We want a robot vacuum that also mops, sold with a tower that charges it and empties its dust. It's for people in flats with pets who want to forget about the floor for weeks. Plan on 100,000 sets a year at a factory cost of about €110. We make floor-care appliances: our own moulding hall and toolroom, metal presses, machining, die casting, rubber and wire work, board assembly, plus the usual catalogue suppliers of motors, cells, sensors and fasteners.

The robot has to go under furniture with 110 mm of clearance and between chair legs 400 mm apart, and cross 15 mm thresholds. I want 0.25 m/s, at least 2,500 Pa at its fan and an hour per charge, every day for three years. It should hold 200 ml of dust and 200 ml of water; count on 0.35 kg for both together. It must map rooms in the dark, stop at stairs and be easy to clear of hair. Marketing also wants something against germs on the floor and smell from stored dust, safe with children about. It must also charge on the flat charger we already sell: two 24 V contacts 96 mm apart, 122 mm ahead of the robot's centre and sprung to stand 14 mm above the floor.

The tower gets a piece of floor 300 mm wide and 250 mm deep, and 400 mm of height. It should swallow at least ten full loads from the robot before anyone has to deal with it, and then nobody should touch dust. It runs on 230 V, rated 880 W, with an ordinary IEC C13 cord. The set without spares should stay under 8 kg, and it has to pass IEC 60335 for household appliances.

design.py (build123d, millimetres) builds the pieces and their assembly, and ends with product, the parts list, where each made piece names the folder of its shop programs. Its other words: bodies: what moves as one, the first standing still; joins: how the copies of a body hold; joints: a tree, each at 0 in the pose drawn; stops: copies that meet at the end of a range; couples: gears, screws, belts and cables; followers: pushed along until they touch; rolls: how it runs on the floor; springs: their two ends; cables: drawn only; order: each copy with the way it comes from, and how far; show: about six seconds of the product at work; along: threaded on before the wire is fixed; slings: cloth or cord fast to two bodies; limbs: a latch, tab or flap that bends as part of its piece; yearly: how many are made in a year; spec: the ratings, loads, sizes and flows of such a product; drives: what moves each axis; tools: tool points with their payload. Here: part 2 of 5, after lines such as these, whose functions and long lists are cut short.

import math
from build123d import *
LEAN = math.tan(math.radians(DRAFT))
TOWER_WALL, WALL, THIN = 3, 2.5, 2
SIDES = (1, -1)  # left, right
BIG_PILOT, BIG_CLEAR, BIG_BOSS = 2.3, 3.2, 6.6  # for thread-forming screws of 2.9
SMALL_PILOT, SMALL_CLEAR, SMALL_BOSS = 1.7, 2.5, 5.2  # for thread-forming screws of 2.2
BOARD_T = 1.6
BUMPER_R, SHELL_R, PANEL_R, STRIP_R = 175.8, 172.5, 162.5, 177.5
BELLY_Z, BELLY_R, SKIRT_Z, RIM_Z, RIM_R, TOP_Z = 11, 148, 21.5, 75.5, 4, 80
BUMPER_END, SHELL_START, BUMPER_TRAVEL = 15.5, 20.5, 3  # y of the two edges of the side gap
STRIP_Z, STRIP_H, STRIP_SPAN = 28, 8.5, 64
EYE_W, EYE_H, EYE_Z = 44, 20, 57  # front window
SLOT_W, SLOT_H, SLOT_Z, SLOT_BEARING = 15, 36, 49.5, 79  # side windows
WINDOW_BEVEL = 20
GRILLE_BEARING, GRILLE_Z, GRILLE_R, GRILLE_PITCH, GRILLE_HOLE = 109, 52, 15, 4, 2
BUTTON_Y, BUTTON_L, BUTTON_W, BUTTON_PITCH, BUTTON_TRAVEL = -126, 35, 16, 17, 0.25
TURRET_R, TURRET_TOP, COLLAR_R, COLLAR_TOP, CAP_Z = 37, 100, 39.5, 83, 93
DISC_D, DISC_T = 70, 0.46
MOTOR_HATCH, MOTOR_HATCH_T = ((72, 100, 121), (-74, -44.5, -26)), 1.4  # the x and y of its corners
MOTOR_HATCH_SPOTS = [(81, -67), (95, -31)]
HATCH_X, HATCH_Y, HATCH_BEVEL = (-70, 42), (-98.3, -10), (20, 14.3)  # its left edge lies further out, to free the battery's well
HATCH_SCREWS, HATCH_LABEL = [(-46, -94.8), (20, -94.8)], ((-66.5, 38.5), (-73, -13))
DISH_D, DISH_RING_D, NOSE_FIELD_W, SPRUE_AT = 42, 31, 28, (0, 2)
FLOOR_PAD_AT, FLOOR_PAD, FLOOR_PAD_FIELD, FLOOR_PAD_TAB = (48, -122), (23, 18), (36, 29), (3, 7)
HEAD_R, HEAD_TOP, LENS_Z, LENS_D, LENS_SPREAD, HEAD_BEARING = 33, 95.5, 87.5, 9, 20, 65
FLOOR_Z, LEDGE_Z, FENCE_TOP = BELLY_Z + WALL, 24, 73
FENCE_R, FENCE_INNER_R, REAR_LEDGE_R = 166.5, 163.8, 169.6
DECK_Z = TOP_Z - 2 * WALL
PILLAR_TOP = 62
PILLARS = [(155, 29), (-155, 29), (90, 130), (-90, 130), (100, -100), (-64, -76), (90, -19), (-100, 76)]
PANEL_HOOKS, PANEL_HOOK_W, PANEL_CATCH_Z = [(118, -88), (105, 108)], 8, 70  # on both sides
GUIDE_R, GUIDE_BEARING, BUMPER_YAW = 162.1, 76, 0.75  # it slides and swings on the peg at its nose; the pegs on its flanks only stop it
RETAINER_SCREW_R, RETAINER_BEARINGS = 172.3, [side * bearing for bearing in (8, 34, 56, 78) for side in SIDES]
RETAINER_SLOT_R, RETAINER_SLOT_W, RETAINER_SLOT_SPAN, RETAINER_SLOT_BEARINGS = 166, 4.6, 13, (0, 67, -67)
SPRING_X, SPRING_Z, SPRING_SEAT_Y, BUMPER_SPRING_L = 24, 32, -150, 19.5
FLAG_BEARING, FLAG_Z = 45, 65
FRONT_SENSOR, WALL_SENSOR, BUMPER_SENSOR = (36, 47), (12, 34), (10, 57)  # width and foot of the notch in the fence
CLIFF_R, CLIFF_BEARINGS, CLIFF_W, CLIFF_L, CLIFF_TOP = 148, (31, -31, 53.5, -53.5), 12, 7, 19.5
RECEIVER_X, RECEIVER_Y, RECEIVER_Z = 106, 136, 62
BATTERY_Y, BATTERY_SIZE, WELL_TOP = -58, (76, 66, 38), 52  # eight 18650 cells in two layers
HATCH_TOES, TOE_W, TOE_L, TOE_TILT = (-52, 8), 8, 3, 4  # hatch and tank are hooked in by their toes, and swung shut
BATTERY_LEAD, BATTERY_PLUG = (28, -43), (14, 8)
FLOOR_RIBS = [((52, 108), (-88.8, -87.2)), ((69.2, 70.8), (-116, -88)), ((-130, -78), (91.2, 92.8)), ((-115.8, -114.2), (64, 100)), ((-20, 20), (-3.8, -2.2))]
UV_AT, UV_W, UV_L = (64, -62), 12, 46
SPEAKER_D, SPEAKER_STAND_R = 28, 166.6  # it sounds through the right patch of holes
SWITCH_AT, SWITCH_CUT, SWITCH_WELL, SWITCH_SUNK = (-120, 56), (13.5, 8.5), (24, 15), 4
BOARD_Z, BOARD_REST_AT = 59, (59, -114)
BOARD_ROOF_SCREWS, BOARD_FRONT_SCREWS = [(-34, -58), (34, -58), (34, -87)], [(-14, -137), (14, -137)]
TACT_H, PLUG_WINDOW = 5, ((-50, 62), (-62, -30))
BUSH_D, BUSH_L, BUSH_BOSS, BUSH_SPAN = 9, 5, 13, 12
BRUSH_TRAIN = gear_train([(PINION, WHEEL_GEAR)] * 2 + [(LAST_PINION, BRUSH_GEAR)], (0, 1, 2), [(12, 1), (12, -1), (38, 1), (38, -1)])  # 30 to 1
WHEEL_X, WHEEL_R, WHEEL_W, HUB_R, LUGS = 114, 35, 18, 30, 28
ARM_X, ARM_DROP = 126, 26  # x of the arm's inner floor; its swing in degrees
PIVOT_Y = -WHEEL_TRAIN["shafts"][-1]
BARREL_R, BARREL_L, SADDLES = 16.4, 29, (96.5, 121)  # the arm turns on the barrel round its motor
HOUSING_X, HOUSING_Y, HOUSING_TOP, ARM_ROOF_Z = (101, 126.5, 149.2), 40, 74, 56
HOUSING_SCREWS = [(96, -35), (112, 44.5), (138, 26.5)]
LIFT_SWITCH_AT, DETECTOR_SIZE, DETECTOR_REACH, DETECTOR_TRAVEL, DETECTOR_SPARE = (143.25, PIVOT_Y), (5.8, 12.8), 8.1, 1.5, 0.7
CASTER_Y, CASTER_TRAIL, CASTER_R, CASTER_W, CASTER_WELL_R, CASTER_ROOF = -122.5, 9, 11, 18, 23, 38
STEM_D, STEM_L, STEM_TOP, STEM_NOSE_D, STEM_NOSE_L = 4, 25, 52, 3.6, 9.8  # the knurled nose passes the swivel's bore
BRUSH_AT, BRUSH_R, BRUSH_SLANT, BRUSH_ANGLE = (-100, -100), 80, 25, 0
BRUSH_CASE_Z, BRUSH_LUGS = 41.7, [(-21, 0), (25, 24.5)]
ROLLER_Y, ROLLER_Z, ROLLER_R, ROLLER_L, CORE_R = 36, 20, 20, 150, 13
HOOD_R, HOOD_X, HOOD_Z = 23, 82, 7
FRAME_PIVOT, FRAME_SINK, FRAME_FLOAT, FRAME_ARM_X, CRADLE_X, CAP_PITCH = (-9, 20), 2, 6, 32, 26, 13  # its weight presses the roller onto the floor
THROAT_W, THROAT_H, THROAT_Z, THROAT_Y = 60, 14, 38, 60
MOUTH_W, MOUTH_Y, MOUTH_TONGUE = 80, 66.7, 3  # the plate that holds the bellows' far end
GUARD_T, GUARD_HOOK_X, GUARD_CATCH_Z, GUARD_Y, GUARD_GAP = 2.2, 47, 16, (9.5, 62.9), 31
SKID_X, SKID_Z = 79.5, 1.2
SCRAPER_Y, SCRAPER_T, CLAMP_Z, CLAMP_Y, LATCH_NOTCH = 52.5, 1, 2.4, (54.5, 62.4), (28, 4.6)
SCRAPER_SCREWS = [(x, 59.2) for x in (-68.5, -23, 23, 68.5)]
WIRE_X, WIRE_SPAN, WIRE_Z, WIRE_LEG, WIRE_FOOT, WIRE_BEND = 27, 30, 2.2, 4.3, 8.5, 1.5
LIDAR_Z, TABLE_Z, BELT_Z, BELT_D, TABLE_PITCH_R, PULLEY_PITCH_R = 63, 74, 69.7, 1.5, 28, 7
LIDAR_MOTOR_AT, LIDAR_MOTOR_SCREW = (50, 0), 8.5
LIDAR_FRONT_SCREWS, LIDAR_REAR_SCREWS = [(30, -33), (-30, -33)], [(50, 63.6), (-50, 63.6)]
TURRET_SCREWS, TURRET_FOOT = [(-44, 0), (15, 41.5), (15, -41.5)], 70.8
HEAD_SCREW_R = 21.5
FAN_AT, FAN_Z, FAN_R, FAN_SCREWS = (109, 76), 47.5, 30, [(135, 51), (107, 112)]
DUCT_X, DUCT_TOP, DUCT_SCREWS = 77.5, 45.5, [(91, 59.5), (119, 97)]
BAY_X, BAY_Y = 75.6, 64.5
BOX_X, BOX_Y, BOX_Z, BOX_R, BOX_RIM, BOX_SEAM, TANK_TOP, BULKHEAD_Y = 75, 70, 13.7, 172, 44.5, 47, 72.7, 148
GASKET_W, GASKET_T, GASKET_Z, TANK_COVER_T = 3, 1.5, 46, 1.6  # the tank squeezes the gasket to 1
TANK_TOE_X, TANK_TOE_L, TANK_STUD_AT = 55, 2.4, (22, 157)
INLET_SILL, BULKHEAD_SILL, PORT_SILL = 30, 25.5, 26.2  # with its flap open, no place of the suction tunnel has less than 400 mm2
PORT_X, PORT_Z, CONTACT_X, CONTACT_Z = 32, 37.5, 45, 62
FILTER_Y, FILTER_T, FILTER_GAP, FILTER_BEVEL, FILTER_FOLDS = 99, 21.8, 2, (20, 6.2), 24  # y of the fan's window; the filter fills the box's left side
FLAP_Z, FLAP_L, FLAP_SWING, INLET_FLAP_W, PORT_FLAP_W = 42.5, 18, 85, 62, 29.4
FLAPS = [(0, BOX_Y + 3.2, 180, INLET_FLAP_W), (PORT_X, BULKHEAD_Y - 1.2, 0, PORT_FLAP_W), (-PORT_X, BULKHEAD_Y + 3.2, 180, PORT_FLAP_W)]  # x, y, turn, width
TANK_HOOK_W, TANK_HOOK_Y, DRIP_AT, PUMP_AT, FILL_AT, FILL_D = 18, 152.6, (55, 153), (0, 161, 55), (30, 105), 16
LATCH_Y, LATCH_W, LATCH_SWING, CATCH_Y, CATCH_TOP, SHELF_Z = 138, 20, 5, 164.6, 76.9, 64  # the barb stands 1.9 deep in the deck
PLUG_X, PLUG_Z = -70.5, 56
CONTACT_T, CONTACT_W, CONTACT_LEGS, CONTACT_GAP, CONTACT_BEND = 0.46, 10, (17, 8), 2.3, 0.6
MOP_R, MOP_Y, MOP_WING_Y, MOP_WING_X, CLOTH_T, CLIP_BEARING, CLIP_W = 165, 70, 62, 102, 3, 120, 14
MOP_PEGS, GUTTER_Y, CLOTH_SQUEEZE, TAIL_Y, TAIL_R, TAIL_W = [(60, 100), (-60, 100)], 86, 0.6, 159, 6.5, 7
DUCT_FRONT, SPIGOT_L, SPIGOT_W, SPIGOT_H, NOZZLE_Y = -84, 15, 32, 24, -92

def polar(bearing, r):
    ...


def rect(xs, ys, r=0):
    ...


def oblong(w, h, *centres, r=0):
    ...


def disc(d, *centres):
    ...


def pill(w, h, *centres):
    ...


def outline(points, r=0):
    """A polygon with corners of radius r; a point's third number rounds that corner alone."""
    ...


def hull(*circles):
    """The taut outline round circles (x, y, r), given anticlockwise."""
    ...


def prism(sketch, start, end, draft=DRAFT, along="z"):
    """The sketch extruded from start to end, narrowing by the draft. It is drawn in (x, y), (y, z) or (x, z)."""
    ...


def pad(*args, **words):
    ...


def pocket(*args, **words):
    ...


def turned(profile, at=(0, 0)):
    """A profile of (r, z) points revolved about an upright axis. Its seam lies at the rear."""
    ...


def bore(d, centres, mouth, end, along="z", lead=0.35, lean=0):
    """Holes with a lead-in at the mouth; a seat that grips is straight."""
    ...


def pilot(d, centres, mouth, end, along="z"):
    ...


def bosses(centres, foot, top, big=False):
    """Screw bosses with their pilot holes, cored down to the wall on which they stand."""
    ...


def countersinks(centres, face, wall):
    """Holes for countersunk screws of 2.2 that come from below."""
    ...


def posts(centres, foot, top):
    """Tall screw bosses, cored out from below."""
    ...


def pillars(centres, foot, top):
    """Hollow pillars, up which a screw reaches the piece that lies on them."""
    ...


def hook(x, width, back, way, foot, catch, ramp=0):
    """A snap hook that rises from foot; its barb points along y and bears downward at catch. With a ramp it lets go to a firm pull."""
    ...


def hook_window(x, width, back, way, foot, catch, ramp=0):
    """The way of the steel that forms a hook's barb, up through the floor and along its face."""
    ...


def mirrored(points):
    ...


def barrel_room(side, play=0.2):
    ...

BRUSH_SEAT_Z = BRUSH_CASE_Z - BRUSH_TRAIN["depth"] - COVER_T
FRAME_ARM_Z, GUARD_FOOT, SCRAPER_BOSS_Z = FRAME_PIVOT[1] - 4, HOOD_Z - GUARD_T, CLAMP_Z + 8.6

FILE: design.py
def make_bearing_cap():
    """Carries the roller's idle pin, and slides up into the notch of the frame; its z is the roller's axis."""
    half, foot = BUSH_BOSS / 2, HOOD_Z - ROLLER_Z
    with BuildPart() as cap:
        pad(rect((-half - 2.5, half + 2.5), (foot, half + 2.5), 1), -2, -0.35, 0)
        pad(outline([(-half - 0.2, foot), (half + 0.2, foot), (half, half + 0.1), (-half, half + 0.1)]), -0.35, THIN, 0)
        pad(disc(10), -2, ROLLER_L / 2 - (HOOD_X - THIN - 0.2) + 0.3)
        bore(4.96, [(0, 0)], ROLLER_L / 2 - (HOOD_X - THIN - 0.2) + 0.3, THIN)
    return cap.part


GUARD_HOOKS = [(side * GUARD_HOOK_X, 6, ROLLER_Y - way * (HOOD_R + 2.9), way, HOOD_Z, GUARD_CATCH_Z - 0.02, 0.5) for side in SIDES for way in SIDES]


def make_guard():
    plan = rect((-HOOD_X - 0.5, HOOD_X + 0.5), GUARD_Y, 2)
    skid = outline([(ROLLER_Y - 15, GUARD_FOOT + 0.2), (ROLLER_Y - 5, SKID_Z), (ROLLER_Y + 9, SKID_Z), (ROLLER_Y + 15, GUARD_FOOT + 0.2)])
    with BuildPart() as guard:
        pad(plan, HOOD_Z, HOOD_Z - 1.2, 0)
        pad(plan, HOOD_Z - 1.2, GUARD_FOOT, 35)
        pocket(oblong(ROLLER_L + 3, GUARD_GAP, (0, ROLLER_Y), r=2), HOOD_Z, GUARD_FOOT, 0)
        add(prism(skid, -HOOD_X, HOOD_X, 0, "x") & prism(oblong(2.8, 40, *mirrored([(SKID_X, ROLLER_Y)])), GUARD_FOOT + 0.2, 0))  # they carry the head on carpet
        for catch in GUARD_HOOKS:
            add(hook_window(*catch), mode=Mode.SUBTRACT)
            hook(*catch)
        pad(disc(SMALL_BOSS, *SCRAPER_SCREWS), HOOD_Z, SCRAPER_BOSS_Z)
        pilot(SMALL_PILOT, SCRAPER_SCREWS, GUARD_FOOT, SCRAPER_BOSS_Z)
        wires = mirrored([(WIRE_X, ROLLER_Y)])  # their feet are pinched in grooves, which the hood's rim closes
        pocket(oblong(0.94, WIRE_SPAN + 2 * WIRE_FOOT + 0.6, *wires), HOOD_Z, HOOD_Z - 1, 0)
        pocket(oblong(0.94, WIRE_SPAN + 2 * WIRE_BEND, *wires), HOOD_Z, GUARD_FOOT, 0)
    return guard.part


def clamp_plan(front):
    """The strip behind the roller, notched at the guard's latches."""
    half = ROLLER_L / 2 + 1.5
    return rect((-half, half), (front, CLAMP_Y[1])) - oblong(*LATCH_NOTCH, *mirrored([(GUARD_HOOK_X, CLAMP_Y[1])]), r=1)


def make_scraper():
    """A rubber lip that wipes the floor behind the roller; the clamp squeezes its flange by 0.2."""
    half = ROLLER_L / 2 + 1.5
    with BuildPart() as scraper:
        pad(clamp_plan(SCRAPER_Y) - disc(4.2, *SCRAPER_SCREWS), GUARD_FOOT, GUARD_FOOT - SCRAPER_T - 0.2, 0)
        pad(rect((-half, half), (SCRAPER_Y, SCRAPER_Y + SCRAPER_T + 0.2)), GUARD_FOOT - SCRAPER_T - 0.2, 0, 2)
    return scraper.part


def make_scraper_clamp():
    with BuildPart() as clamp:
        pad(clamp_plan(CLAMP_Y[0]), CLAMP_Z, GUARD_FOOT - SCRAPER_T, 0)
        pad(disc(4.2, *SCRAPER_SCREWS), GUARD_FOOT - SCRAPER_T, GUARD_FOOT, 0)  # they seat on the guard
        countersinks(SCRAPER_SCREWS, CLAMP_Z, GUARD_FOOT - CLAMP_Z)
    return clamp.part


def make_guard_wire():
    half = [(WIRE_SPAN / 2, 0), (WIRE_SPAN / 2, WIRE_LEG), (WIRE_SPAN / 2 + WIRE_FOOT, WIRE_LEG)]
    with BuildPart() as wire:
        with BuildLine(Plane.YZ) as path:
            FilletPolyline(*[(-y, z) for y, z in half[::-1]], *half, radius=WIRE_BEND)
        with BuildSketch(Plane(path.line @ 0, z_dir=path.line % 0)):
            Circle(0.5)
        sweep(path=path.line)
    return wire.part


BOOT_R, BOOT_WALL, FOLD_L, FOLD_H, LIP, LIP_SQUEEZE = 4.95, 1, 2.5, 1.8, 3, 0.6
SLEEVE_L, DEEP_FOLD_H, DEEP_FOLD_WALL = 7, 6, 0.6  # the bellows' fold pays out 11, and the throat floats 7.5
NOZZLE = (SPIGOT_W - 0.7, SPIGOT_H - 0.7, 16, 30)  # inner width and height, where the fold lies, free length


def boot_core(w, h, fold, end, grow=0):
    """The inside of a soft sleeve along z, with one fold that lets its mouth yield."""
    def section(swell):
        return oblong(w + 2 * (grow + swell), h + 2 * (grow + swell), r=BOOT_R + grow + swell)
    angle = math.degrees(math.atan(FOLD_H / FOLD_L))
    return prism(section(0), 0, end + (grow == 0) * 40, 0) + [prism(section(FOLD_H), fold, fold + side * FOLD_L, angle) for side in SIDES]


def lip_plan(w, h, *_):
    return oblong(w + 2 * LIP, h + 2 * LIP, r=BOOT_R + LIP)


def bellows_section(swell):
    return oblong(THROAT_W + 2 * (THIN - 0.4 + swell), THROAT_H + 2 * (THIN - 0.4 + swell), (0, THROAT_Z), r=BOOT_R + swell)


def bellows_fold(foot, crest, half):
    """The fold between the throat and the mouth plate, which swells from foot to crest."""
    middle, slope = (THROAT_Y + MOUTH_Y) / 2 - 0.4, (crest - foot) / 3
    stations = [(-half - slope, foot), (-half, crest), (half, crest), (half + slope, foot)]
    return loft([Plane.XZ.offset(-middle - y) * bellows_section(swell) for y, swell in stations], ruled=True, mode=Mode.PRIVATE)


def bellows_core():
    return prism(bellows_section(0), THROAT_Y - SLEEVE_L, BOX_Y + 40, 0, "y") + bellows_fold(0, DEEP_FOLD_H - DEEP_FOLD_WALL, 0.3)


def make_bellows():
    """Stretched over the floating throat and buttoned into the fixed mouth plate, which presses its lip onto the box."""
    with BuildPart() as bellows:
        pad(bellows_section(BOOT_WALL), THROAT_Y - SLEEVE_L, BOX_Y, 0, "y")
        add(bellows_fold(BOOT_WALL, DEEP_FOLD_H, 0.8))
        pad(bellows_section(LIP - 0.5), MOUTH_Y - THIN, MOUTH_Y - THIN / 2, 0, "y")
        pad(bellows_section(LIP), MOUTH_Y + THIN / 2, MOUTH_Y + THIN / 2 + LIP, 0, "y")
        add(bellows_core(), mode=Mode.SUBTRACT)
        pocket(disc(2 * HOOD_R + 0.6, (ROLLER_Y, ROLLER_Z)), -HOOD_X, HOOD_X, 0, "x")
    return bellows.part


def mouth_tongues(play=0):
    """The wedges at the mouth plate's sides, and their grooves in the chassis."""
    return prism(oblong(2 * (MOUTH_TONGUE + play) + 2, 2.8 + 2 * play, *mirrored([(MOUTH_W / 2 - 1, MOUTH_Y)])), LIDAR_Z, THROAT_Z - THROAT_H / 2 - play)


def make_mouth_plate():
    """Slides down into the bay's front wall, where the lidar's base shuts it in."""
    with BuildPart() as plate:
        pad(rect((0.35 - MOUTH_W / 2, MOUTH_W / 2 - 0.35), (LEDGE_Z, LIDAR_Z)) - bellows_section(BOOT_WALL - 0.15), MOUTH_Y - THIN / 2, MOUTH_Y + THIN / 2, 0, "y")
        add(mouth_tongues() - prism(oblong(MOUTH_W - 1.4, 10, (0, MOUTH_Y)), LEDGE_Z, LIDAR_Z, 0))
        pocket(oblong(2 * MOUTH_W, 10, (0, MOUTH_Y)), LIDAR_Z, LIDAR_Z - 0.1, 0)
    return plate.part


# ================================================================ chassis, deck and bumper
BRUSH_WAY = Vector(-math.cos(math.radians(BRUSH_SLANT)), math.sin(math.radians(BRUSH_SLANT)), 0)
BRUSH_CASE = Plane(Vector(*BRUSH_AT, BRUSH_CASE_Z) - BRUSH_WAY * BRUSH_TRAIN["shafts"][-1], BRUSH_WAY, (0, 0, -1)).location
BRUSH_SCREWS = [tuple((BRUSH_CASE * Pos(*lug)).position)[:2] for lug in BRUSH_LUGS]
CAP_SCREWS = [(side * CRADLE_X, FRAME_PIVOT[0] + end * CAP_PITCH / 2) for side in SIDES for end in SIDES]
CAP_SEAT_Z = FRAME_PIVOT[1] + 2.15
MOTOR_HATCH_SCREWS, FLOOR_PADS = mirrored(MOTOR_HATCH_SPOTS), mirrored([FLOOR_PAD_AT])
WAIST_R = 157
NOSE_PEG, FLANK_PEGS = polar(0, GUIDE_R), mirrored([polar(GUIDE_BEARING, GUIDE_R)])
FLANK_SWAY, FLANK_REACH = (round(math.radians(BUMPER_YAW) * arm, 2) for arm in (FLANK_PEGS[0][1] + GUIDE_R, FLANK_PEGS[0][0]))  # how far the yaw takes a flank's peg across and back
BELLY = [(0, BELLY_Z), (BELLY_R, BELLY_Z), (WAIST_R - 0.1, 19.5), (WAIST_R, SKIRT_Z + 0.2)]


def at_bearings(solid, bearings):
    return [solid.rotate(Axis.Z, bearing) for bearing in bearings]


def underside():
    """All that lies below the chassis."""
    return turned([(0, 0), (200, 0), (200, SKIRT_Z + 0.2), *BELLY[::-1]])


def fence_notch(size):
    width, foot = size
    return prism(oblong(width, 14, (0, -FENCE_R + 2)), FENCE_TOP, foot)


def boss_windows():
    """Open the bay's front wall under the lidar's rear bosses."""
    return prism(oblong(SMALL_BOSS + 2.4, 10, *[(x, y + 1) for x, y in LIDAR_REAR_SCREWS]), BELLY_Z - 1, LIDAR_Z - 7)


def hatch_plan(play=0):
    (x0, x1), (y0, y1), (dx, dy) = HATCH_X, HATCH_Y, HATCH_BEVEL
    return outline([(x0 - play, y1 + play), (x1 + play, y1 + play), (x1 + play, y0 - play), (x0 + dx - play / 3, y0 - play), (x0 - play, y0 + dy - play / 2)], 3 + play)


def motor_hatch_plan(side=1, play=0):
    (x0, x1, x2), (y0, y1, y2) = MOTOR_HATCH
    points = [(x0 - play, y0 - play), (x2 + play, y0 - play), (x2 + play, y1 + play), (x1 + play, y1 + play), (x1 + play, y2 + play), (x0 - play, y2 + play)]
    return outline([(side * x, y) for x, y in points], 5)

def make_chassis():
    """The floor pan with its wells, saddles and bosses, and the fence behind the bumper."""
    inner, middle, outer = HOUSING_X
    root = FLOOR_Z - 0.5
    well = (BATTERY_SIZE[0] + 3, BATTERY_SIZE[1] + 2)
    with BuildPart() as chassis:
        add(turned([BELLY[0], (WAIST_R + 1, BELLY_Z), (WAIST_R + 1, SKIRT_Z + 0.2), (FENCE_R, SKIRT_Z + 0.2), (FENCE_R, LEDGE_Z), (WAIST_R - 2.4, LEDGE_Z), (WAIST_R - 2.5, 20.5), (BELLY_R - 0.7, FLOOR_Z), (0, FLOOR_Z)]))
        rear = prism(rect((-200, 200), (SHELL_START + 1.5, 200)), SKIRT_Z, FENCE_TOP, 0)
        add(turned([(160, SKIRT_Z + 0.2), (REAR_LEDGE_R, SKIRT_Z + 0.2), (REAR_LEDGE_R, LEDGE_Z), (160, LEDGE_Z)]) & rear)
        add(at_bearings(prism(rect((-CLIP_W / 2, CLIP_W / 2), (-SHELL_R, -FENCE_R)), SKIRT_Z + 0.2, LEDGE_Z, 0), (CLIP_BEARING, -CLIP_BEARING)))  # the mop hangs here
        fence = turned([(FENCE_INNER_R, LEDGE_Z), (FENCE_R, LEDGE_Z), (FENCE_R - 0.55, FENCE_TOP), (FENCE_INNER_R + 0.55, FENCE_TOP)])
        fence &= prism(rect((-200, 200), (-200, SHELL_START + 1.5)), LEDGE_Z, FENCE_TOP)
        fence -= [fence_notch(FRONT_SENSOR), *at_bearings(fence_notch(WALL_SENSOR), (SLOT_BEARING, -SLOT_BEARING)),
                  *at_bearings(fence_notch(BUMPER_SENSOR), (FLAG_BEARING, -FLAG_BEARING)),
                  prism(oblong(7, 14, *mirrored([(SPRING_X + 0.3, -FENCE_R + 2)])), FENCE_TOP, SPRING_Z - 3.5)]
        add(fence)
        pocket(rect((-BAY_X, BAY_X), (BAY_Y, 200)), FENCE_TOP, FLOOR_Z, 0)  # the box slides out here
        add(prism(rect((-BAY_X, BAY_X), (BAY_Y, 200)) - disc(2 * BELLY_R), FLOOR_Z, 0, 0), mode=Mode.SUBTRACT)

        # walls of the box's bay
        bay = prism(rect((-BAY_X - 3, BAY_X + 3), (BAY_Y, 147)), root, DECK_Z - 0.2)
        bay -= [prism(rect((-BAY_X - 0.65, BAY_X + 0.65), (BAY_Y + 2.35, 160)), DECK_Z - 0.2, root),
                prism(oblong(116, 12, (0, BAY_Y)), DECK_Z, LIDAR_Z),
                prism(rect((BAY_X - 2, BAY_X + 8), (BOX_Y + 0.5, 125)), DECK_Z, root),
                prism(oblong(4.4, 12, (PLUG_X, BAY_Y)), DECK_Z, PLUG_Z)]
        add(bay)
        pad(oblong(7, 6.2, *mirrored([(MOUTH_W / 2 + 2.4, MOUTH_Y - 0.2)])), root, LIDAR_Z)  # posts of the mouth plate
        add([prism(oblong(MOUTH_W + 0.4, 12, (0, BAY_Y)), LIDAR_Z, LEDGE_Z), mouth_tongues(0.1)], mode=Mode.SUBTRACT)
        pocket(rect((-MOUTH_W / 2 - 7, MOUTH_W / 2 + 7), (BAY_Y - 4, BAY_Y - 0.1)), FLOOR_Z + 1.5, SKIRT_Z + 0.2)  # room for the guard
        pad(rect((DUCT_X, DUCT_X + THIN), (FILTER_Y - 17.7, FILTER_Y + 17.7)), root, 20)  # sill under the filter's seal
        pad(oblong(2, 50, *mirrored([(BOX_X + 0.85, 97)])), root, FLOOR_Z + 0.45, 0)
        pad(rect((-BOX_X - 1.5, -BOX_X + 0.15), (BOX_Y + 4, 122)), root, FLOOR_Z + 2.5, 0)  # guide rail
        pad(oblong(4, BOX_Y + 0.3 - BAY_Y - 1, *mirrored([(60, (BOX_Y + 0.3 + BAY_Y + 1) / 2)])), root, FLOOR_Z + 2.8, 0)  # the box stops on these
        pad(disc(SMALL_BOSS + 0.8, *LIDAR_REAR_SCREWS), LIDAR_Z - 7, LIDAR_Z)
        pad(oblong(2.4, 3, *[(x, BAY_Y) for x, _ in LIDAR_REAR_SCREWS]), LIDAR_Z - 7, LIDAR_Z)
        add(boss_windows(), mode=Mode.SUBTRACT)
        pilot(SMALL_PILOT, LIDAR_REAR_SCREWS, LIDAR_Z, LIDAR_Z - 5.6)

        # wells for battery and caster
        pad(oblong(well[0] + 4.4, well[1] + 4.4, (0, BATTERY_Y), r=5.2), root, WELL_TOP + WALL)
        pad(disc(2 * CASTER_WELL_R + 4.4, (0, CASTER_Y)), root, CASTER_ROOF + WALL)
        pocket(disc(2 * CASTER_WELL_R, (0, CASTER_Y)), BELLY_Z, CASTER_ROOF)
        pad(disc(8.8, (0, CASTER_Y)), CASTER_ROOF - 1, STEM_TOP)
        bore(STEM_D + 0.4, [(0, CASTER_Y)], STEM_TOP, CASTER_ROOF - 1, lean=0.009)
        bosses(BOARD_ROOF_SCREWS, WELL_TOP + WALL - 0.6, BOARD_Z)
        bosses(BOARD_FRONT_SCREWS, CASTER_ROOF + WALL, BOARD_Z)
        pad(oblong(2.4, 10, BOARD_REST_AT), root, BOARD_Z)  # under the board's plugs
        bosses(LIDAR_FRONT_SCREWS, WELL_TOP + WALL, LIDAR_Z)

        # collars round the wheels, and the saddles of their arms
        for side in SIDES:
            def across(*xs):
                return tuple(side * x for x in xs)
            pad(rect(across(inner, middle), (-HOUSING_Y - 2, HOUSING_Y)) + rect(across(middle - THIN, outer), (PIVOT_Y - 4, 22)), root, WHEEL_R)
            saddles = prism(oblong(2.7, BARREL_R + 2.6 + 14, *[(side * (x + 1.35), PIVOT_Y + (14 - BARREL_R - 2.6) / 2) for x in SADDLES]), root, WHEEL_R)
            add(saddles - barrel_room(side))
            pocket(rect(across(inner + THIN, middle - THIN), (-HOUSING_Y - 2.8, HOUSING_Y - THIN)), WHEEL_R, BELLY_Z - 1)
            pocket(rect(across(ARM_X - THIN - 0.45, outer - THIN), (PIVOT_Y - 10, 20)), WHEEL_R, BELLY_Z - 1)
        pad(oblong(SWITCH_WELL[0] + 4.4, SWITCH_WELL[1] + 4.4, SWITCH_AT, r=4.2), root, BELLY_Z + SWITCH_SUNK + THIN)
        pad(disc(BIG_BOSS, *mirrored(HOUSING_SCREWS)), root, WHEEL_R)
        pilot(BIG_PILOT, mirrored(HOUSING_SCREWS), WHEEL_R, FLOOR_Z + 0.5)
        pad(disc(SMALL_BOSS, *MOTOR_HATCH_SCREWS), root, FLOOR_Z + 8)
        for xs, ys in FLOOR_RIBS:
            pad(rect(xs, ys), root, LEDGE_Z - 2)

        # cradles of the roller frame, seats of the brush's gearbox, the duct and the fan
        pad(oblong(3.2, CAP_PITCH, *mirrored([(CRADLE_X, FRAME_PIVOT[0])])), root, CAP_SEAT_Z)
        bosses(CAP_SCREWS, FLOOR_Z, CAP_SEAT_Z)
        pocket(oblong(8, 4.3, *mirrored([(CRADLE_X, FRAME_PIVOT[0])])), CAP_SEAT_Z, FRAME_PIVOT[1] - 2.1)
        sunk = FRAME_ARM_Z - round((6.2 - FRAME_PIVOT[0]) * math.tan(math.radians(FRAME_SINK)), 2)
        pad(oblong(6, 2.4, *mirrored([(FRAME_ARM_X, 5)])), root, sunk, 0)  # the frame hangs down onto these when the robot is lifted
        bosses(BRUSH_SCREWS, FLOOR_Z, BRUSH_SEAT_Z)
        pad((duct_plan(THIN + 0.15) - duct_plan(THIN + 1.55)) & rect((DUCT_X + 7, 200), (0, 200)), root, FLOOR_Z + 1.5, 0)  # tongue inside the duct
        pad(disc(SMALL_BOSS, *DUCT_SCREWS), root, LEDGE_Z + 1)
        pilot(SMALL_PILOT, DUCT_SCREWS[:1], LEDGE_Z + 1, root)
        pilot(SMALL_PILOT, DUCT_SCREWS[1:], LEDGE_Z + 1, FLOOR_Z + 3)
        posts(FAN_SCREWS, BELLY_Z, FAN_Z)

        # seat of the battery's hatch, and the pillars of the deck
        pad(hatch_plan(2.2) - disc(2 * CASTER_WELL_R + 1, (0, CASTER_Y)), root, FLOOR_Z + THIN, 0)
        pad(disc(SMALL_BOSS, *HATCH_SCREWS), FLOOR_Z + 1, FLOOR_Z + 8)
        pillars(PILLARS, BELLY_Z, PILLAR_TOP)
        pocket(hatch_plan(0.2), BELLY_Z, BELLY_Z + THIN, 0)
        pocket(oblong(*well, (0, BATTERY_Y), r=3), BELLY_Z + THIN, WELL_TOP)
        pocket(oblong(*BATTERY_PLUG, BATTERY_LEAD, r=1), WELL_TOP, WELL_TOP + WALL, 0)
        pilot(SMALL_PILOT, HATCH_SCREWS, BELLY_Z + THIN, FLOOR_Z + 6.5)
        pocket(oblong(TOE_W + 0.6, 4 * TOE_L, *[(x, HATCH_Y[1] - TOE_L / 2) for x in HATCH_TOES]), FLOOR_Z + THIN, BELLY_Z + THIN, 0)

        # seats of the bumper's springs, sleeves of the cliff sensors, stand of the speaker
        for side in SIDES:
            pad(oblong(12, 2.6, (side * SPRING_X, SPRING_SEAT_Y + 1.1)), root, SPRING_Z + 5)
            pad(oblong(2, 7, (side * SPRING_X, SPRING_SEAT_Y + 5)), root, SPRING_Z + 2)
            pocket(rect((side * SPRING_X - 2.2, side * SPRING_X + 2.2), (SPRING_SEAT_Y - 3.3, SPRING_SEAT_Y + 0.1)), SKIRT_Z + 0.2, BELLY_Z, 0)
            pocket(rect((side * SPRING_X - 2.2, side * SPRING_X + 2.2), (SPRING_SEAT_Y - 3.3, SPRING_SEAT_Y - 0.15)), LEDGE_Z, SKIRT_Z, 0)
            pad(disc(3.9, (side * SPRING_X, SPRING_Z)), SPRING_SEAT_Y + 0.5, SPRING_SEAT_Y - 3, 8, "y")
        add(at_bearings(prism(oblong(CLIFF_W + 5.2, CLIFF_L + 5.4, (0, -CLIFF_R - 0.8), r=2), root, CLIFF_TOP), CLIFF_BEARINGS))
        for width, top in ((CLIFF_W + 0.4, CLIFF_TOP), (CLIFF_W + 1.8, CLIFF_TOP - THIN)):  # the sensor's barbs catch under the step
            add(at_bearings(prism(oblong(width, CLIFF_L + 0.4, (0, -CLIFF_R)), BELLY_Z, top), CLIFF_BEARINGS), mode=Mode.SUBTRACT)
        stand = prism(oblong(SPEAKER_D + 4, 2.6, (0, 1.3 - SPEAKER_STAND_R)), LEDGE_Z, GRILLE_Z + 9)
        stand -= prism(hull((0, GRILLE_Z, 11.9), (0, GRILLE_Z + 12, 12.2)), -FENCE_R - 3, -FENCE_R + 6, 0, "y")
        add(at_bearings(stand, [-GRILLE_BEARING]))
        add(underside(), mode=Mode.SUBTRACT)

        # openings in the floor
        pocket(rect((-inner + 0.5, HOOD_X + 3), (8, BAY_Y - 0.1), 1) + disc(24, BRUSH_AT) + disc(4.2, *MOP_PEGS)
               + oblong(UV_W, UV_L, UV_AT), FLOOR_Z + 1.5, BELLY_Z)
        pocket(oblong(*SWITCH_WELL, SWITCH_AT, r=2), BELLY_Z, BELLY_Z + SWITCH_SUNK)
        pocket(oblong(*SWITCH_CUT, SWITCH_AT), BELLY_Z + SWITCH_SUNK, BELLY_Z + SWITCH_SUNK + THIN, 0)
        for side in SIDES:  # the hatches under the wheel motors' plugs, and the seats of the charging pads
            pocket(motor_hatch_plan(side, 0.2), BELLY_Z, BELLY_Z + MOTOR_HATCH_T, 0)
            pocket(oblong(14, 26, (side * 83, -47), r=2), FLOOR_Z, BELLY_Z, 0)
        pilot(SMALL_PILOT, MOTOR_HATCH_SCREWS, BELLY_Z + MOTOR_HATCH_T, FLOOR_Z + 6.5)
        pocket(oblong(*FLOOR_PAD_FIELD, *FLOOR_PADS, r=5), BELLY_Z, BELLY_Z + 0.8, 40)
        pocket(pill(13, 1.8, *[(x, y - FLOOR_PAD[1] / 2 - 2.6) for x, y in FLOOR_PADS]), BELLY_Z, BELLY_Z + 1.3, 0)
        pocket(disc(DISH_D, *mirrored([BRUSH_AT])), BELLY_Z, BELLY_Z + 0.8, 60)  # the dishes of the side brush
        pocket(disc(DISH_RING_D, *mirrored([BRUSH_AT])) - disc(DISH_RING_D - 2.4, *mirrored([BRUSH_AT])), BELLY_Z, BELLY_Z + 1.2, 0)
        pocket(disc(10, SPRUE_AT) - disc(7.4, SPRUE_AT), BELLY_Z, BELLY_Z + 0.5, 0)
        add(underside().moved(Pos(0, 0, 0.6)) & prism(rect((-NOSE_FIELD_W / 2, NOSE_FIELD_W / 2), (1 - WAIST_R, -BELLY_R - 0.5), 1), BELLY_Z, SKIRT_Z), mode=Mode.SUBTRACT)
        pocket(oblong(FLOOR_PAD_TAB[0] + 0.6, 1.6, *[(x, y + FLOOR_PAD[1] / 2 + 1) for x, y in FLOOR_PADS]), FLOOR_Z, BELLY_Z, 0)
        pocket(pill(3.3, 3.1 + BUMPER_TRAVEL, (0, BUMPER_TRAVEL / 2 - GUIDE_R)), LEDGE_Z, SKIRT_Z, 0)
        pocket(oblong(3.1 + 2 * FLANK_SWAY, 3.1 + 2 * FLANK_REACH, *[(x, y + FLANK_REACH) for x, y in FLANK_PEGS], r=1.5), LEDGE_Z, SKIRT_Z, 0)
    return chassis.part


def make_battery_hatch():
    with BuildPart() as hatch:
        pad(hatch_plan(), BELLY_Z, BELLY_Z + THIN, 0)
        pocket(rect(*HATCH_LABEL, 2), BELLY_Z, BELLY_Z + 0.3, 0)  # field for the rating label
        pad(oblong(TOE_W, 2 * TOE_L, *[(x, HATCH_Y[1]) for x in HATCH_TOES], r=0.8), BELLY_Z + THIN, BELLY_Z + THIN + 1.6, 0)  # toes
        countersinks(HATCH_SCREWS, BELLY_Z, THIN)
    return hatch.part


def make_left_hatch(side=1):
    with BuildPart() as hatch:
        pad(motor_hatch_plan(side), BELLY_Z, BELLY_Z + MOTOR_HATCH_T, 0)
        countersinks([(side * x, y) for x, y in MOTOR_HATCH_SPOTS], BELLY_Z, MOTOR_HATCH_T)
    return hatch.part


def make_right_hatch():
    return make_left_hatch(-1)


def make_floor_pad():
    """A charging pad for the plain charger; its solder tab rises through the floor. Its face is z = 0."""
    (width, length), (tab_w, tab_h) = FLOOR_PAD, FLOOR_PAD_TAB
    outer = length / 2 + 1 + CONTACT_T / 2
    with BuildPart() as plate:
        pad(oblong(width, length, r=2), 0, CONTACT_T, 0)
        tab = rect((-outer, outer), (0, 30), CONTACT_BEND + CONTACT_T) - rect((-outer - 1, outer - CONTACT_T), (CONTACT_T, 31), CONTACT_BEND)
        pad(tab & rect((0, 30), (0, tab_h)), -tab_w / 2, tab_w / 2, 0, "x")
    return plate.part


def make_battery_pad():
    with BuildPart() as foam:
        pad(oblong(68, 24, r=3), 0, 1.5, 0)
    return foam.part


def rim_profile(r, inner_r):
    """The rounded rim, from the wall at r in to the top panel."""
    return [(r, TOP_Z - 0.6, RIM_R), (inner_r, TOP_Z - 0.6)]


def behind_gap():
    return prism(rect((-200, 200), (SHELL_START, 200)), SKIRT_Z + 0.5, TOP_Z)


def shell_body():
    return turned([(0, SKIRT_Z + 0.5), (SHELL_R, SKIRT_Z + 0.5), *rim_profile(SHELL_R - 1, PANEL_R + 0.4), (PANEL_R + 0.3, DECK_Z + WALL), (0, DECK_Z + WALL)]) & behind_gap()


def grille_holes(side):
    middle = polar(GRILLE_BEARING, SHELL_R)[1]
    spots = [((i + j % 2 / 2) * GRILLE_PITCH, j * GRILLE_PITCH * math.sqrt(3) / 2) for i in range(-4, 5) for j in range(-4, 5)]
    holes = disc(GRILLE_HOLE, *[(middle + u * 0.95, GRILLE_Z + v) for u, v in spots if math.hypot(u, v) < GRILLE_R])
    return prism(holes, side * 145, side * 220, 0, "x")


def receiver_holes():
    return prism(disc(6, *mirrored([(RECEIVER_X, RECEIVER_Z)])), RECEIVER_Y - 8, 220, 0, "y")


def make_deck():
    """The upper deck, with the rear half of the robot's side wall hanging from it."""
    top = DECK_Z + WALL
    with BuildPart() as deck:
        add(shell_body())
        add(turned([(0, SKIRT_Z), (SHELL_R - WALL, SKIRT_Z), (SHELL_R - 3.5, DECK_Z - 1.5), (SHELL_R - 5, DECK_Z), (0, DECK_Z)]), mode=Mode.SUBTRACT)
        pad(disc(2 * PANEL_R - 0.4), DECK_Z, top, 0)
        rim = turned([(PANEL_R - 2.7, DECK_Z + 0.5), (PANEL_R - 2.6, FENCE_TOP), (FENCE_R + 1.8, FENCE_TOP), (FENCE_R + 1.8, RIM_Z - 0.1), (PANEL_R - 1, RIM_Z - 0.1), (PANEL_R - 1, DECK_Z + 0.5)])
        add(rim & prism(rect((-200, 200), (-200, SHELL_START - 1)), 0, TOP_Z, 0))  # the bumper rides on this
        pocket(rect((-BAY_X - 0.5, BAY_X + 0.5), (140, 200)), SKIRT_Z, DECK_Z)  # opening for the box
        add(at_bearings(prism(oblong(CLIP_W + 1, 10, (0, -SHELL_R)), SKIRT_Z, LEDGE_Z + 4), (CLIP_BEARING, -CLIP_BEARING)), mode=Mode.SUBTRACT)
        pocket(rect((-LATCH_W / 2 - 0.5, LATCH_W / 2 + 0.5), (CATCH_Y - 5, CATCH_Y + 0.1)), DECK_Z, top, 0)
        bosses(PILLARS, DECK_Z, PILLAR_TOP, big=True)
        pad(oblong(7, PANEL_HOOK_W + 4, *mirrored(PANEL_HOOKS), r=1), DECK_Z, PANEL_CATCH_Z)  # collars for the top panel's hooks
        pocket(oblong(3.2, PANEL_HOOK_W + 0.4, *mirrored(PANEL_HOOKS)), top, PANEL_CATCH_Z)
        pocket(lidar_plan(1.5) + rect(*PLUG_WINDOW, 3), DECK_Z, top, 0)  # the lidar comes out here, and its leads and the receivers' are plugged in
        pocket(pill(BUTTON_W + 4, BUTTON_L + 4, (0, BUTTON_Y)), DECK_Z, top, 0)
        add([grille_holes(1), grille_holes(-1), receiver_holes()], mode=Mode.SUBTRACT)
    return deck.part


def make_top_panel():
    """Clipped into the deck; it is prised off to reach the lidar."""
    under = TOP_Z - WALL
    barb = [(-0.1, under), (1.4, under), (1.4, PANEL_CATCH_Z + 0.05), (2.05, PANEL_CATCH_Z - 0.6), (2.05, PANEL_CATCH_Z - 1), (0.9, PANEL_CATCH_Z - 2.8), (0.2, PANEL_CATCH_Z - 2.8)]
    with BuildPart() as panel:
        add(turned([(0, under), (PANEL_R, under), (PANEL_R - 0.02, TOP_Z - 0.7), (PANEL_R - 0.25, TOP_Z - 0.2), (PANEL_R - 0.8, TOP_Z), (0, TOP_Z)]))
        pocket(disc(2 * COLLAR_R + 2) + pill(BUTTON_W + 0.4, BUTTON_L + 0.4, (0, BUTTON_Y)), TOP_Z, under, 0)
        for x, y in mirrored(PANEL_HOOKS):
            pad(outline([(x + math.copysign(1, x) * out, z) for out, z in barb]), y - PANEL_HOOK_W / 2, y + PANEL_HOOK_W / 2, 0, "y")
    return panel.part


BUTTON_SPOTS, BUTTON_FLANGE_Z = [(0, BUTTON_Y + side * BUTTON_PITCH / 2) for side in SIDES], TOP_Z - WALL - 0.6


def make_button_cap():
    """One cap over both switches: start at the front, home at the rear."""
    flange = BUTTON_FLANGE_Z
    with BuildPart() as cap:
        pad(pill(BUTTON_W + 3, BUTTON_L + 3, (0, BUTTON_Y)), flange - 1.2, flange, 0)
        pad(pill(BUTTON_W, BUTTON_L, (0, BUTTON_Y)), flange, TOP_Z + 0.2)
        fillet(cap.edges().group_by(Axis.Z)[-1], 0.4)
        pocket(pill(BUTTON_W - 3, BUTTON_L - 3, (0, BUTTON_Y)), flange - 1.2, TOP_Z - 1.6)
        pad(disc(3.2, *BUTTON_SPOTS), TOP_Z - 1, BOARD_Z + BOARD_T + TACT_H)
    return cap.part


def bumper_inside(z):
    """The radius of the bumper's inner face."""
    return BUMPER_R - 2.2 - 1.9 * (z - SKIRT_Z) / (RIM_Z - SKIRT_Z)


def ahead_of_gap():
    return prism(rect((-200, 200), (-200, BUMPER_END)), SKIRT_Z, TOP_Z)


def bumper_body():
    return turned([(0, SKIRT_Z), (BUMPER_R - 0.1, SKIRT_Z), (BUMPER_R, STRIP_Z), *rim_profile(BUMPER_R - 1.8, PANEL_R + 3.4), (0, TOP_Z - 0.6)]) & ahead_of_gap()


def window_opening(w, h, z, bearing=0, reach=6):
    """The bevelled opening of a window, w x h on the outside. Its inner land runs the way that its slide draws."""
    grow = 2 * (reach - 1.5) * math.tan(math.radians(WINDOW_BEVEL))
    bevel = prism(pill(w + grow, h + grow, (0, z)), -BUMPER_R + 2.5 - reach, -BUMPER_R + 6, WINDOW_BEVEL, "y").rotate(Axis.Z, bearing)
    draw = round(bearing / 90) * 90
    x, y = polar(bearing - draw, BUMPER_R - 2.6)
    return bevel + prism(pill(w - 1, h - 1, (x, z)), y - 3.5, y + 3.5, 0, "y").rotate(Axis.Z, draw)


def make_bumper():
    pad_y = SPRING_SEAT_Y - BUMPER_SPRING_L
    flag_x, flag_y = polar(FLAG_BEARING, FENCE_R + 1.3)
    with BuildPart() as bumper:
        add(bumper_body())
        add(turned([(0, SKIRT_Z), (bumper_inside(SKIRT_Z), SKIRT_Z), (bumper_inside(RIM_Z), RIM_Z), (PANEL_R + 3.3, RIM_Z), (PANEL_R + 3.5, TOP_Z), (0, TOP_Z)]), mode=Mode.SUBTRACT)
        strip = turned([(BUMPER_R - 1.5, STRIP_Z), (STRIP_R, STRIP_Z), (STRIP_R - 0.3, STRIP_Z + STRIP_H - 1.5), (BUMPER_R - 1.5, STRIP_Z + STRIP_H + 0.8)])
        add(strip & prism(rect((-200, 200), (-200, polar(STRIP_SPAN, BUMPER_R)[1])), STRIP_Z, TOP_Z, 8))
        spots = [polar(bearing, RETAINER_SCREW_R) for bearing in RETAINER_BEARINGS]
        add([turned([(0, SKIRT_Z), (2.3, SKIRT_Z), (2.4, SKIRT_Z + 7), (0, SKIRT_Z + 7)], spot) for spot in spots])
        pilot(SMALL_PILOT, spots, SKIRT_Z, SKIRT_Z + 6.3)
        for side in SIDES:  # seats of the springs, and flags for the light barriers
            pad(disc(6.4, (side * SPRING_X, SPRING_Z + 0.6)), pad_y - 3, pad_y, 8, "y")
            pad(disc(3.5, (side * SPRING_X, SPRING_Z)), pad_y, pad_y + 3, 8, "y")
            flag = prism(rect((side * flag_x, side * (flag_x + 9)), (FLAG_Z - 0.9, FLAG_Z + 0.9)), flag_y - 8, flag_y, 2, "y")
            add(flag & prism(disc(2 * bumper_inside(FLAG_Z) + 2), SKIRT_Z, RIM_Z, 0))
        add([window_opening(EYE_W, EYE_H, EYE_Z), *(window_opening(SLOT_W, SLOT_H, SLOT_Z, side * SLOT_BEARING) for side in SIDES)], mode=Mode.SUBTRACT)
    return bumper.part


def make_front_window(w=EYE_W, h=EYE_H, z=EYE_Z):
    """A dark pane whose flange is bonded behind the bumper's wall."""
    def layer(inside, outside):
        return turned([(bumper_inside(level) + grow, level) for level, grow in ((SKIRT_Z, inside), (SKIRT_Z, outside), (RIM_Z, outside), (RIM_Z, inside))])
    with BuildPart() as window:
        add(layer(-1.1, 0) & prism(pill(w + 2, h + 2, (0, z)), -160, -180, 0, "y"))
        add(layer(-0.5, 0.9) & prism(pill(w - 2.4, h - 2.4, (0, z)), -160, -180, 0, "y"))
    return window.part


def make_side_window():
    return make_front_window(SLOT_W, SLOT_H, SLOT_Z)


def make_bumper_retainer():
    """Closes the bumper from below. Its pegs float in windows of the chassis, and its inner edge takes a knock from any side onto the chassis' waist."""
    foot, inner = SKIRT_Z - 2.2, WAIST_R + BUMPER_TRAVEL
    with BuildPart() as retainer:
        add(turned([(inner, foot), (BUMPER_R - 1.1, foot), (BUMPER_R - 0.2, SKIRT_Z - 1.2), (BUMPER_R - 0.2, SKIRT_Z), (inner, SKIRT_Z)]))
        add(prism(rect((-200, 200), (-200, BUMPER_END)), 0, SKIRT_Z, 0), mode=Mode.INTERSECT)
        pad(disc(3, NOSE_PEG, *FLANK_PEGS), SKIRT_Z, LEDGE_Z - 0.2, 1)
        pocket(disc(2 * inner + 2.6) & oblong(40, 20, *mirrored([LIFT_SWITCH_AT])), foot, SKIRT_Z, 0)  # clears the arms' cams
        with BuildSketch(mode=Mode.PRIVATE) as slot:
            SlotArc(Edge.make_three_point_arc(*(polar(k * RETAINER_SLOT_SPAN / 2, RETAINER_SLOT_R) for k in (-1, 0, 1))), RETAINER_SLOT_W)
        add(at_bearings(prism(slot.sketch, foot, foot + 1, 0), RETAINER_SLOT_BEARINGS), mode=Mode.SUBTRACT)
        countersinks([polar(bearing, RETAINER_SCREW_R) for bearing in RETAINER_BEARINGS], foot, SKIRT_Z - foot)
    return retainer.part


# ================================================================ lidar
HEAD_SCREWS, OPTICS_SCREWS = mirrored([(HEAD_SCREW_R, 0)]), [(0, HEAD_SCREW_R), (0, -HEAD_SCREW_R)]
BEARING_Z = LIDAR_Z + THIN + 1


def lidar_plan(grow=0):
    (front, _), (rear, _) = LIDAR_FRONT_SCREWS, LIDAR_REAR_SCREWS
    circles = (*LIDAR_MOTOR_AT, 14), (*rear, 4.5), (-rear[0], rear[1], 4.5), (*TURRET_SCREWS[0], 5), (-front[0], front[1], 6), (*TURRET_SCREWS[2], 5), (*front, 7)
    return hull(*[(x, y, r + grow) for x, y, r in circles])


def make_lidar_base():
    """Carries the bearing, the motor and the turret."""
    top = LIDAR_Z + THIN
    with BuildPart() as base:
        pad(lidar_plan(), LIDAR_Z, top, 1)
        pad(hull((0, 0, HEAD_R), (*LIDAR_MOTOR_AT, 13.2)) - hull((0, 0, HEAD_R - 1.3), (*LIDAR_MOTOR_AT, 11.9)), top, TURRET_FOOT - 0.3, 1)  # keeps the leads off the belt
        pad(disc(36.8), top, BEARING_Z + 7, 1)
        bore(32.2, [(0, 0)], BEARING_Z + 7, BEARING_Z, lead=0.5, lean=LEAN)  # bearing 6804, bonded
        pocket(disc(29), BEARING_Z, top, 3)
        bosses(TURRET_SCREWS, top, TURRET_FOOT)
        x, y = LIDAR_MOTOR_AT
        pocket(disc(SMALL_CLEAR, *LIDAR_FRONT_SCREWS, *LIDAR_REAR_SCREWS) + disc(6.1, (x, y)) + disc(2.2, (x, y + LIDAR_MOTOR_SCREW), (x, y - LIDAR_MOTOR_SCREW))
               + disc(8), LIDAR_Z, top, 0)
    return base.part


def belt_groove(pitch_r):
    """The (r, z) points of a V-groove whose flanks touch the belt."""
    depth = BELT_D / 2 * math.sqrt(2)
    return [(pitch_r - depth + 1.7, BELT_Z - 1.7), (pitch_r - depth, BELT_Z), (pitch_r - depth + 1.7, BELT_Z + 1.7)]


def make_lidar_table():
    """Turntable and large pulley in one."""
    top, rim = TABLE_Z + THIN, TABLE_PITCH_R + 0.64
    with BuildPart() as table:
        add(turned([(8, BEARING_Z), (9.65, BEARING_Z), (9.75, BEARING_Z + 4), (9.95, BEARING_Z + 4.25), (9.98, BEARING_Z + 7), (11.5, BEARING_Z + 7), (11.6, TABLE_Z),
                    (25.1, TABLE_Z), (25.2, BELT_Z - 2.4), (rim, BELT_Z - 2.4), *belt_groove(TABLE_PITCH_R), (rim, TABLE_Z),
                    (HEAD_R, TABLE_Z), (HEAD_R, top), (HEAD_R - 1.9, top), (HEAD_R - 2, top + 1), (HEAD_R - 3.2, top + 1), (HEAD_R - 3.3, top), (8.25, top)]))
        pocket(disc(SMALL_CLEAR, *HEAD_SCREWS) + disc(2.2, *OPTICS_SCREWS), TABLE_Z, top, 0)
    return table.part


def make_lidar_pulley():
    rim = PULLEY_PITCH_R + 0.64
    with BuildPart() as pulley:
        add(turned([(0, BELT_Z - 2.7), (rim, BELT_Z - 2.7), *belt_groove(PULLEY_PITCH_R), (rim, BELT_Z + 2.7), (4.6, BELT_Z + 2.7), (4.4, BELT_Z - 1), (2.8, BELT_Z - 1), (2.6, BELT_Z + 2.7), (0, BELT_Z + 2.7)]))
        bore(1.93, [(0, 0)], BELT_Z - 2.7, BELT_Z + 2.7, lead=0.25)
    return pulley.part


def lens_holes():
    return prism(disc(LENS_D, *mirrored([(LENS_SPREAD, LENS_Z)])), -15, -70, 0, "y")


def make_lidar_hood():
    foot = TABLE_Z + THIN
    with BuildPart() as hood:
        pad(disc(2 * HEAD_R), foot, HEAD_TOP)
        fillet(hood.edges().group_by(Axis.Z)[-1], 1.5)
        pocket(disc(2 * HEAD_R - 3.6), foot, HEAD_TOP - 1.8)
        bosses(HEAD_SCREWS, HEAD_TOP - 1.8, foot)
        add(lens_holes(), mode=Mode.SUBTRACT)
    return hood.part

def make_turret():
    """Collar, four posts and cap; the cap passes through the collar, so that the windows need no slides."""
    with BuildPart() as turret:
        for x, y in TURRET_SCREWS:
            pad(hull((x, y, 3.2), (x * 0.86, y * 0.86, 4.5)), TURRET_FOOT, TURRET_FOOT + THIN, 0)
        pocket(disc(2 * COLLAR_R - 3.8) + disc(SMALL_CLEAR, *TURRET_SCREWS), TURRET_FOOT, TURRET_FOOT + THIN, 0)
        add(turned([(TURRET_R + 0.4, TURRET_FOOT), (COLLAR_R, TURRET_FOOT), (COLLAR_R - 0.15, COLLAR_TOP - 1.2), (COLLAR_R - 1, COLLAR_TOP), (TURRET_R + 0.2, COLLAR_TOP)]))
        add(turned([(TURRET_R - THIN, CAP_Z), (TURRET_R, CAP_Z), (TURRET_R - 0.1, TURRET_TOP - 0.9), (TURRET_R - 1, TURRET_TOP), (DISC_D / 2 + 0.15, TURRET_TOP),
                    (DISC_D / 2 + 0.15, TURRET_TOP - DISC_T), (0, TURRET_TOP - DISC_T), (0, TURRET_TOP - WALL), (TURRET_R - THIN - 0.1, TURRET_TOP - WALL)]))
        post = prism(outline([(-TURRET_R + 2.8, COLLAR_TOP - 4), (-TURRET_R - 1.4, COLLAR_TOP - 4), (-TURRET_R - 1.2, COLLAR_TOP), (-TURRET_R - 0.3, COLLAR_TOP + 2),
                              (-TURRET_R - 0.05, CAP_Z + 0.5), (-TURRET_R + 1, CAP_Z + 0.5), (-TURRET_R + 1, TURRET_TOP - 2), (-TURRET_R + 3, TURRET_TOP - 2)]), -2, 2, 0, "x")
        add(at_bearings(post & prism(oblong(3.6, 20, (0, -TURRET_R)), TURRET_TOP - 2, COLLAR_TOP - 4), (0, 90, 180, 270)))
    return turret.part


def make_turret_disc():
    with BuildPart() as plate:
        pad(disc(DISC_D), 0, DISC_T, 0)
    return plate.part


# ================================================================ fan duct
def duct_plan(inset=0):
    return hull((DUCT_X + 4, FILTER_Y - 23, 4 - inset), (*FAN_AT, 14 - inset), (DUCT_X + 4, FILTER_Y + 18.8, 4 - inset))


def make_fan_duct():
    """A hood on the chassis floor, from the filter to the fan's inlet."""
    ear = LEDGE_Z + 1
    with BuildPart() as duct:
        pad(duct_plan(), FLOOR_Z, DUCT_TOP)
        for (x, y), root in zip(DUCT_SCREWS, ((94, 70), (110, 90))):
            pad(hull((x, y, 3.2), (*root, 4.5)), ear, ear + THIN, 0)
        pocket(duct_plan(THIN), FLOOR_Z, DUCT_TOP - THIN)
        pocket(oblong(8, 36, (DUCT_X, FILTER_Y)), FLOOR_Z, DUCT_TOP - 4)
        pocket(disc(22, FAN_AT), DUCT_TOP, DUCT_TOP - THIN, 0)
        pocket(disc(SMALL_CLEAR, *DUCT_SCREWS), ear, ear + THIN, 0)
    return duct.part


def make_filter_seal():
    with BuildPart() as seal:
        pad(oblong(46, 31, r=3) - oblong(36, 21, r=2), 0, 3.5, 0)
    return seal.part


def make_fan_seal():
    with BuildPart() as seal:
        pad(disc(30) - disc(22), 0, 3, 0)
    return seal.part


# ================================================================ dust and water box
FLAP_NOTCHES = [(x + side * (width / 2 + 0.7), y) for x, y, _, width in FLAPS for side in SIDES]
DRIPS = mirrored([DRIP_AT])
TANK_HOOK = (0, TANK_HOOK_W, TANK_HOOK_Y, 1, BOX_Z + 3, BOX_SEAM + THIN + 0.05)
FILTER_X = BOX_X - THIN - FILTER_GAP - FILTER_T  # the inner face of the filter
FILTER_ENDS, FILTER_LEVELS = (BOX_Y + GASKET_W + 0.2, BULKHEAD_Y - 0.8), (BOX_Z + THIN + 0.1, BOX_RIM - 0.2)
TANK_TOES, TANK_STUDS, GASKET_END = mirrored([(TANK_TOE_X, BOX_Y)]), mirrored([TANK_STUD_AT]), BULKHEAD_Y + GASKET_W - 0.5


def box_body(inset=0):
    profile = [(0, BOX_Z + inset), (BELLY_R - inset / 6, BOX_Z + inset), (BOX_R - 0.3 - inset, SKIRT_Z + 0.5 + inset * 0.7), (BOX_R - inset, BOX_RIM), (0, BOX_RIM)]
    return turned(profile).rotate(Axis.Z, 180) & prism(rect((inset - BOX_X, BOX_X - inset), (BOX_Y + inset, 200), 3 - inset), BOX_RIM, BOX_Z)


def box_plan(inset=0):
    return rect((inset - BOX_X, BOX_X - inset), (BOX_Y + inset, 200), 3 - inset) & disc(2 * (BOX_R - inset))


def make_dust_box():
    """250 ml ahead of the bulkhead; behind it two tunnels lead to the tower's ports."""
    floor = BOX_Z + 1
    with BuildPart() as box:
        ribs = [rect((-BOX_X, BOX_X), (BULKHEAD_Y - 0.2, BULKHEAD_Y + THIN + 0.2)),
                oblong(2.7, 40, *mirrored([(PORT_X + side * (PORT_FLAP_W / 2 + 1.4), BULKHEAD_Y + 16) for side in SIDES])),
                oblong(2.7, 5.5, *mirrored([(INLET_FLAP_W / 2 + 1.4, BOX_Y + 3.5)])), oblong(2.2, 7, (FILTER_X - 0.85, BOX_Y + 4.5)),
                oblong(2.2, GASKET_W, *[(FILTER_X + x, BOX_Y + GASKET_W / 2 + 0.15) for x in (6, 16)])]  # the last two guide the filter
        add(box_body())
        add(box_body(THIN) - [prism(rib, floor, BOX_RIM) for rib in ribs], mode=Mode.SUBTRACT)
        pocket(oblong(INLET_FLAP_W - 4, 8, (0, BOX_Y)), BOX_RIM, INLET_SILL)
        pocket(oblong(PORT_FLAP_W - 3.4, 8, *mirrored([(PORT_X, BULKHEAD_Y + 1)])), BOX_RIM, BULKHEAD_SILL)
        pocket(oblong(PORT_FLAP_W + 1, 20, *mirrored([(PORT_X, BULKHEAD_Y + 20)])), BOX_RIM, PORT_SILL)  # the suction flap swings out through the rear wall
        pocket(oblong(8, 36, (BOX_X, FILTER_Y)), BOX_RIM, 20)
        pocket(oblong(2, 2.2, *FLAP_NOTCHES), BOX_RIM, FLAP_Z - 1.1)
        for x, y, turn, width in FLAPS:  # room for the springs' coils
            pocket(rect((-width / 2 - 0.1, 2.6 - width / 2), (0, 1.7)).moved(Pos(x, y) * Rot(0, 0, turn)), BOX_RIM, FLAP_Z - 1.7, 0)
        pocket(pill(3, 5, *[(x, y + 1) for x, y in DRIPS]), 30, BOX_Z, 0)
        pocket(oblong(TANK_HOOK_W + 4, 14, (0, BOX_R)), BOX_RIM, BOX_SEAM - 18)  # a finger presses the hook here to take the tank off
        add(hook_window(*TANK_HOOK), mode=Mode.SUBTRACT)
        hook(*TANK_HOOK)
        pad(oblong(1.6, 4, *[(x, TANK_HOOK_Y - 1.2) for x in (-7, 0, 7)]), floor + 2, BOX_SEAM - 14)  # webs that leave 16 of the hook to bend
    return box.part


def gasket_plan():
    return rect((-BOX_X, BOX_X), (BOX_Y, GASKET_END), 3) - rect((GASKET_W - BOX_X, BOX_X - GASKET_W), (BOX_Y + GASKET_W, GASKET_END - GASKET_W), 0.5)


def make_box_top():
    """Welded onto the dust box: it shuts flaps and springs in for good, and carries the gasket and the eyes for the tank's toes."""
    swing = math.radians(FLAP_SWING)
    stop_z = round(FLAP_Z + (0.6 - STOP_REACH * math.cos(swing)) / math.sin(swing), 2)
    roofs = oblong(INLET_FLAP_W + 8, 20, (0, BOX_Y + GASKET_W), r=1) + oblong(PORT_FLAP_W + 4.6, 21, (PORT_X, GASKET_END - GASKET_W), r=1)
    eye = rect((-TOE_W / 2 - THIN, TOE_W / 2 + THIN), (BOX_RIM, BOX_SEAM + 2 * THIN)) - rect((-TOE_W / 2, TOE_W / 2), (0, BOX_SEAM + THIN + 0.05))
    with BuildPart() as top:
        pad(box_plan() & (gasket_plan() + roofs + rect((-BOX_X, BOX_X), (BULKHEAD_Y, 200))), BOX_RIM, GASKET_Z, 0)
        pad(box_plan() & rect((-BOX_X, BOX_X), (GASKET_END + 0.5, 200)) - oblong(TANK_HOOK_W + 0.8, 4, (0, TANK_HOOK_Y - 1)) - oblong(4.6, 4, *[(x, y - 2) for x, y in DRIPS]), GASKET_Z, BOX_SEAM, 0)
        pad(oblong(INLET_FLAP_W - 4.6, 1.3, (0, BOX_Y + 1)) + oblong(PORT_FLAP_W - 4, 1.3, *mirrored([(PORT_X, BULKHEAD_Y + 1)])), BOX_RIM, FLAP_Z - 0.3, 0)  # lips that close the notches
        pad(oblong(1.8, 35.4, (BOX_X - 1.05, FILTER_Y)), BOX_RIM, DUCT_TOP - 4, 0)
        pad(oblong(1.4, 1.9, *FLAP_NOTCHES), BOX_RIM, FLAP_Z + 1.1, 0)  # hold the flaps' stubs down
        for x, y, turn, _ in FLAPS:  # the open flaps stop on these
            pad(rect((4, 10), (-STOP_REACH, -STOP_REACH - 1.4)).moved(Pos(x, y) * Rot(0, 0, turn)), BOX_RIM, stop_z, 0)
        for x, y in TANK_TOES:
            add(prism(eye, y - TANK_TOE_L - 0.1, y - 0.2, 0, "y").moved(Pos(x, 0)) & prism(oblong(TOE_W + 2 * THIN, TANK_TOE_L - 0.1, (x, y - TANK_TOE_L / 2 - 0.15)), BOX_RIM, BOX_SEAM + 2 * THIN))
            pad(oblong(THIN - 0.2, 2, *[(x + side * (TOE_W + THIN) / 2, y) for side in SIDES]), BOX_RIM, GASKET_Z, 0)
        pad(disc(3, *TANK_STUDS), BOX_SEAM, BOX_SEAM + 1.8, 5)
        pocket(oblong(TANK_HOOK_W + 0.8, 3.9, (0, TANK_HOOK_Y + 0.65)) + pill(4.6, 8.2, *[(x, y + 1.8) for x, y in DRIPS]), BOX_RIM, BOX_SEAM, 0)
    return top.part


def make_box_gasket():
    with BuildPart() as gasket:
        pad(gasket_plan(), 0, GASKET_T, 0)
    return gasket.part


def filter_face(inset=0):
    """The filter's outline in (y, z); one corner is cut off where the box's floor rises."""
    (y0, y1), (z0, z1), (dy, dz) = FILTER_ENDS, FILTER_LEVELS, FILTER_BEVEL
    return outline([(y0 + inset, z0 + inset), (y1 - dy - inset / 6, z0 + inset), (y1 - inset, z0 + dz + 0.8 * inset), (y1 - inset, z1 - inset), (y0 + inset, z1 - inset)], 0.5)


def make_filter_gasket():
    with BuildPart() as gasket:
        pad(filter_face() - filter_face(GASKET_W), 0, FILTER_GAP + 1, 0)
    return gasket.part
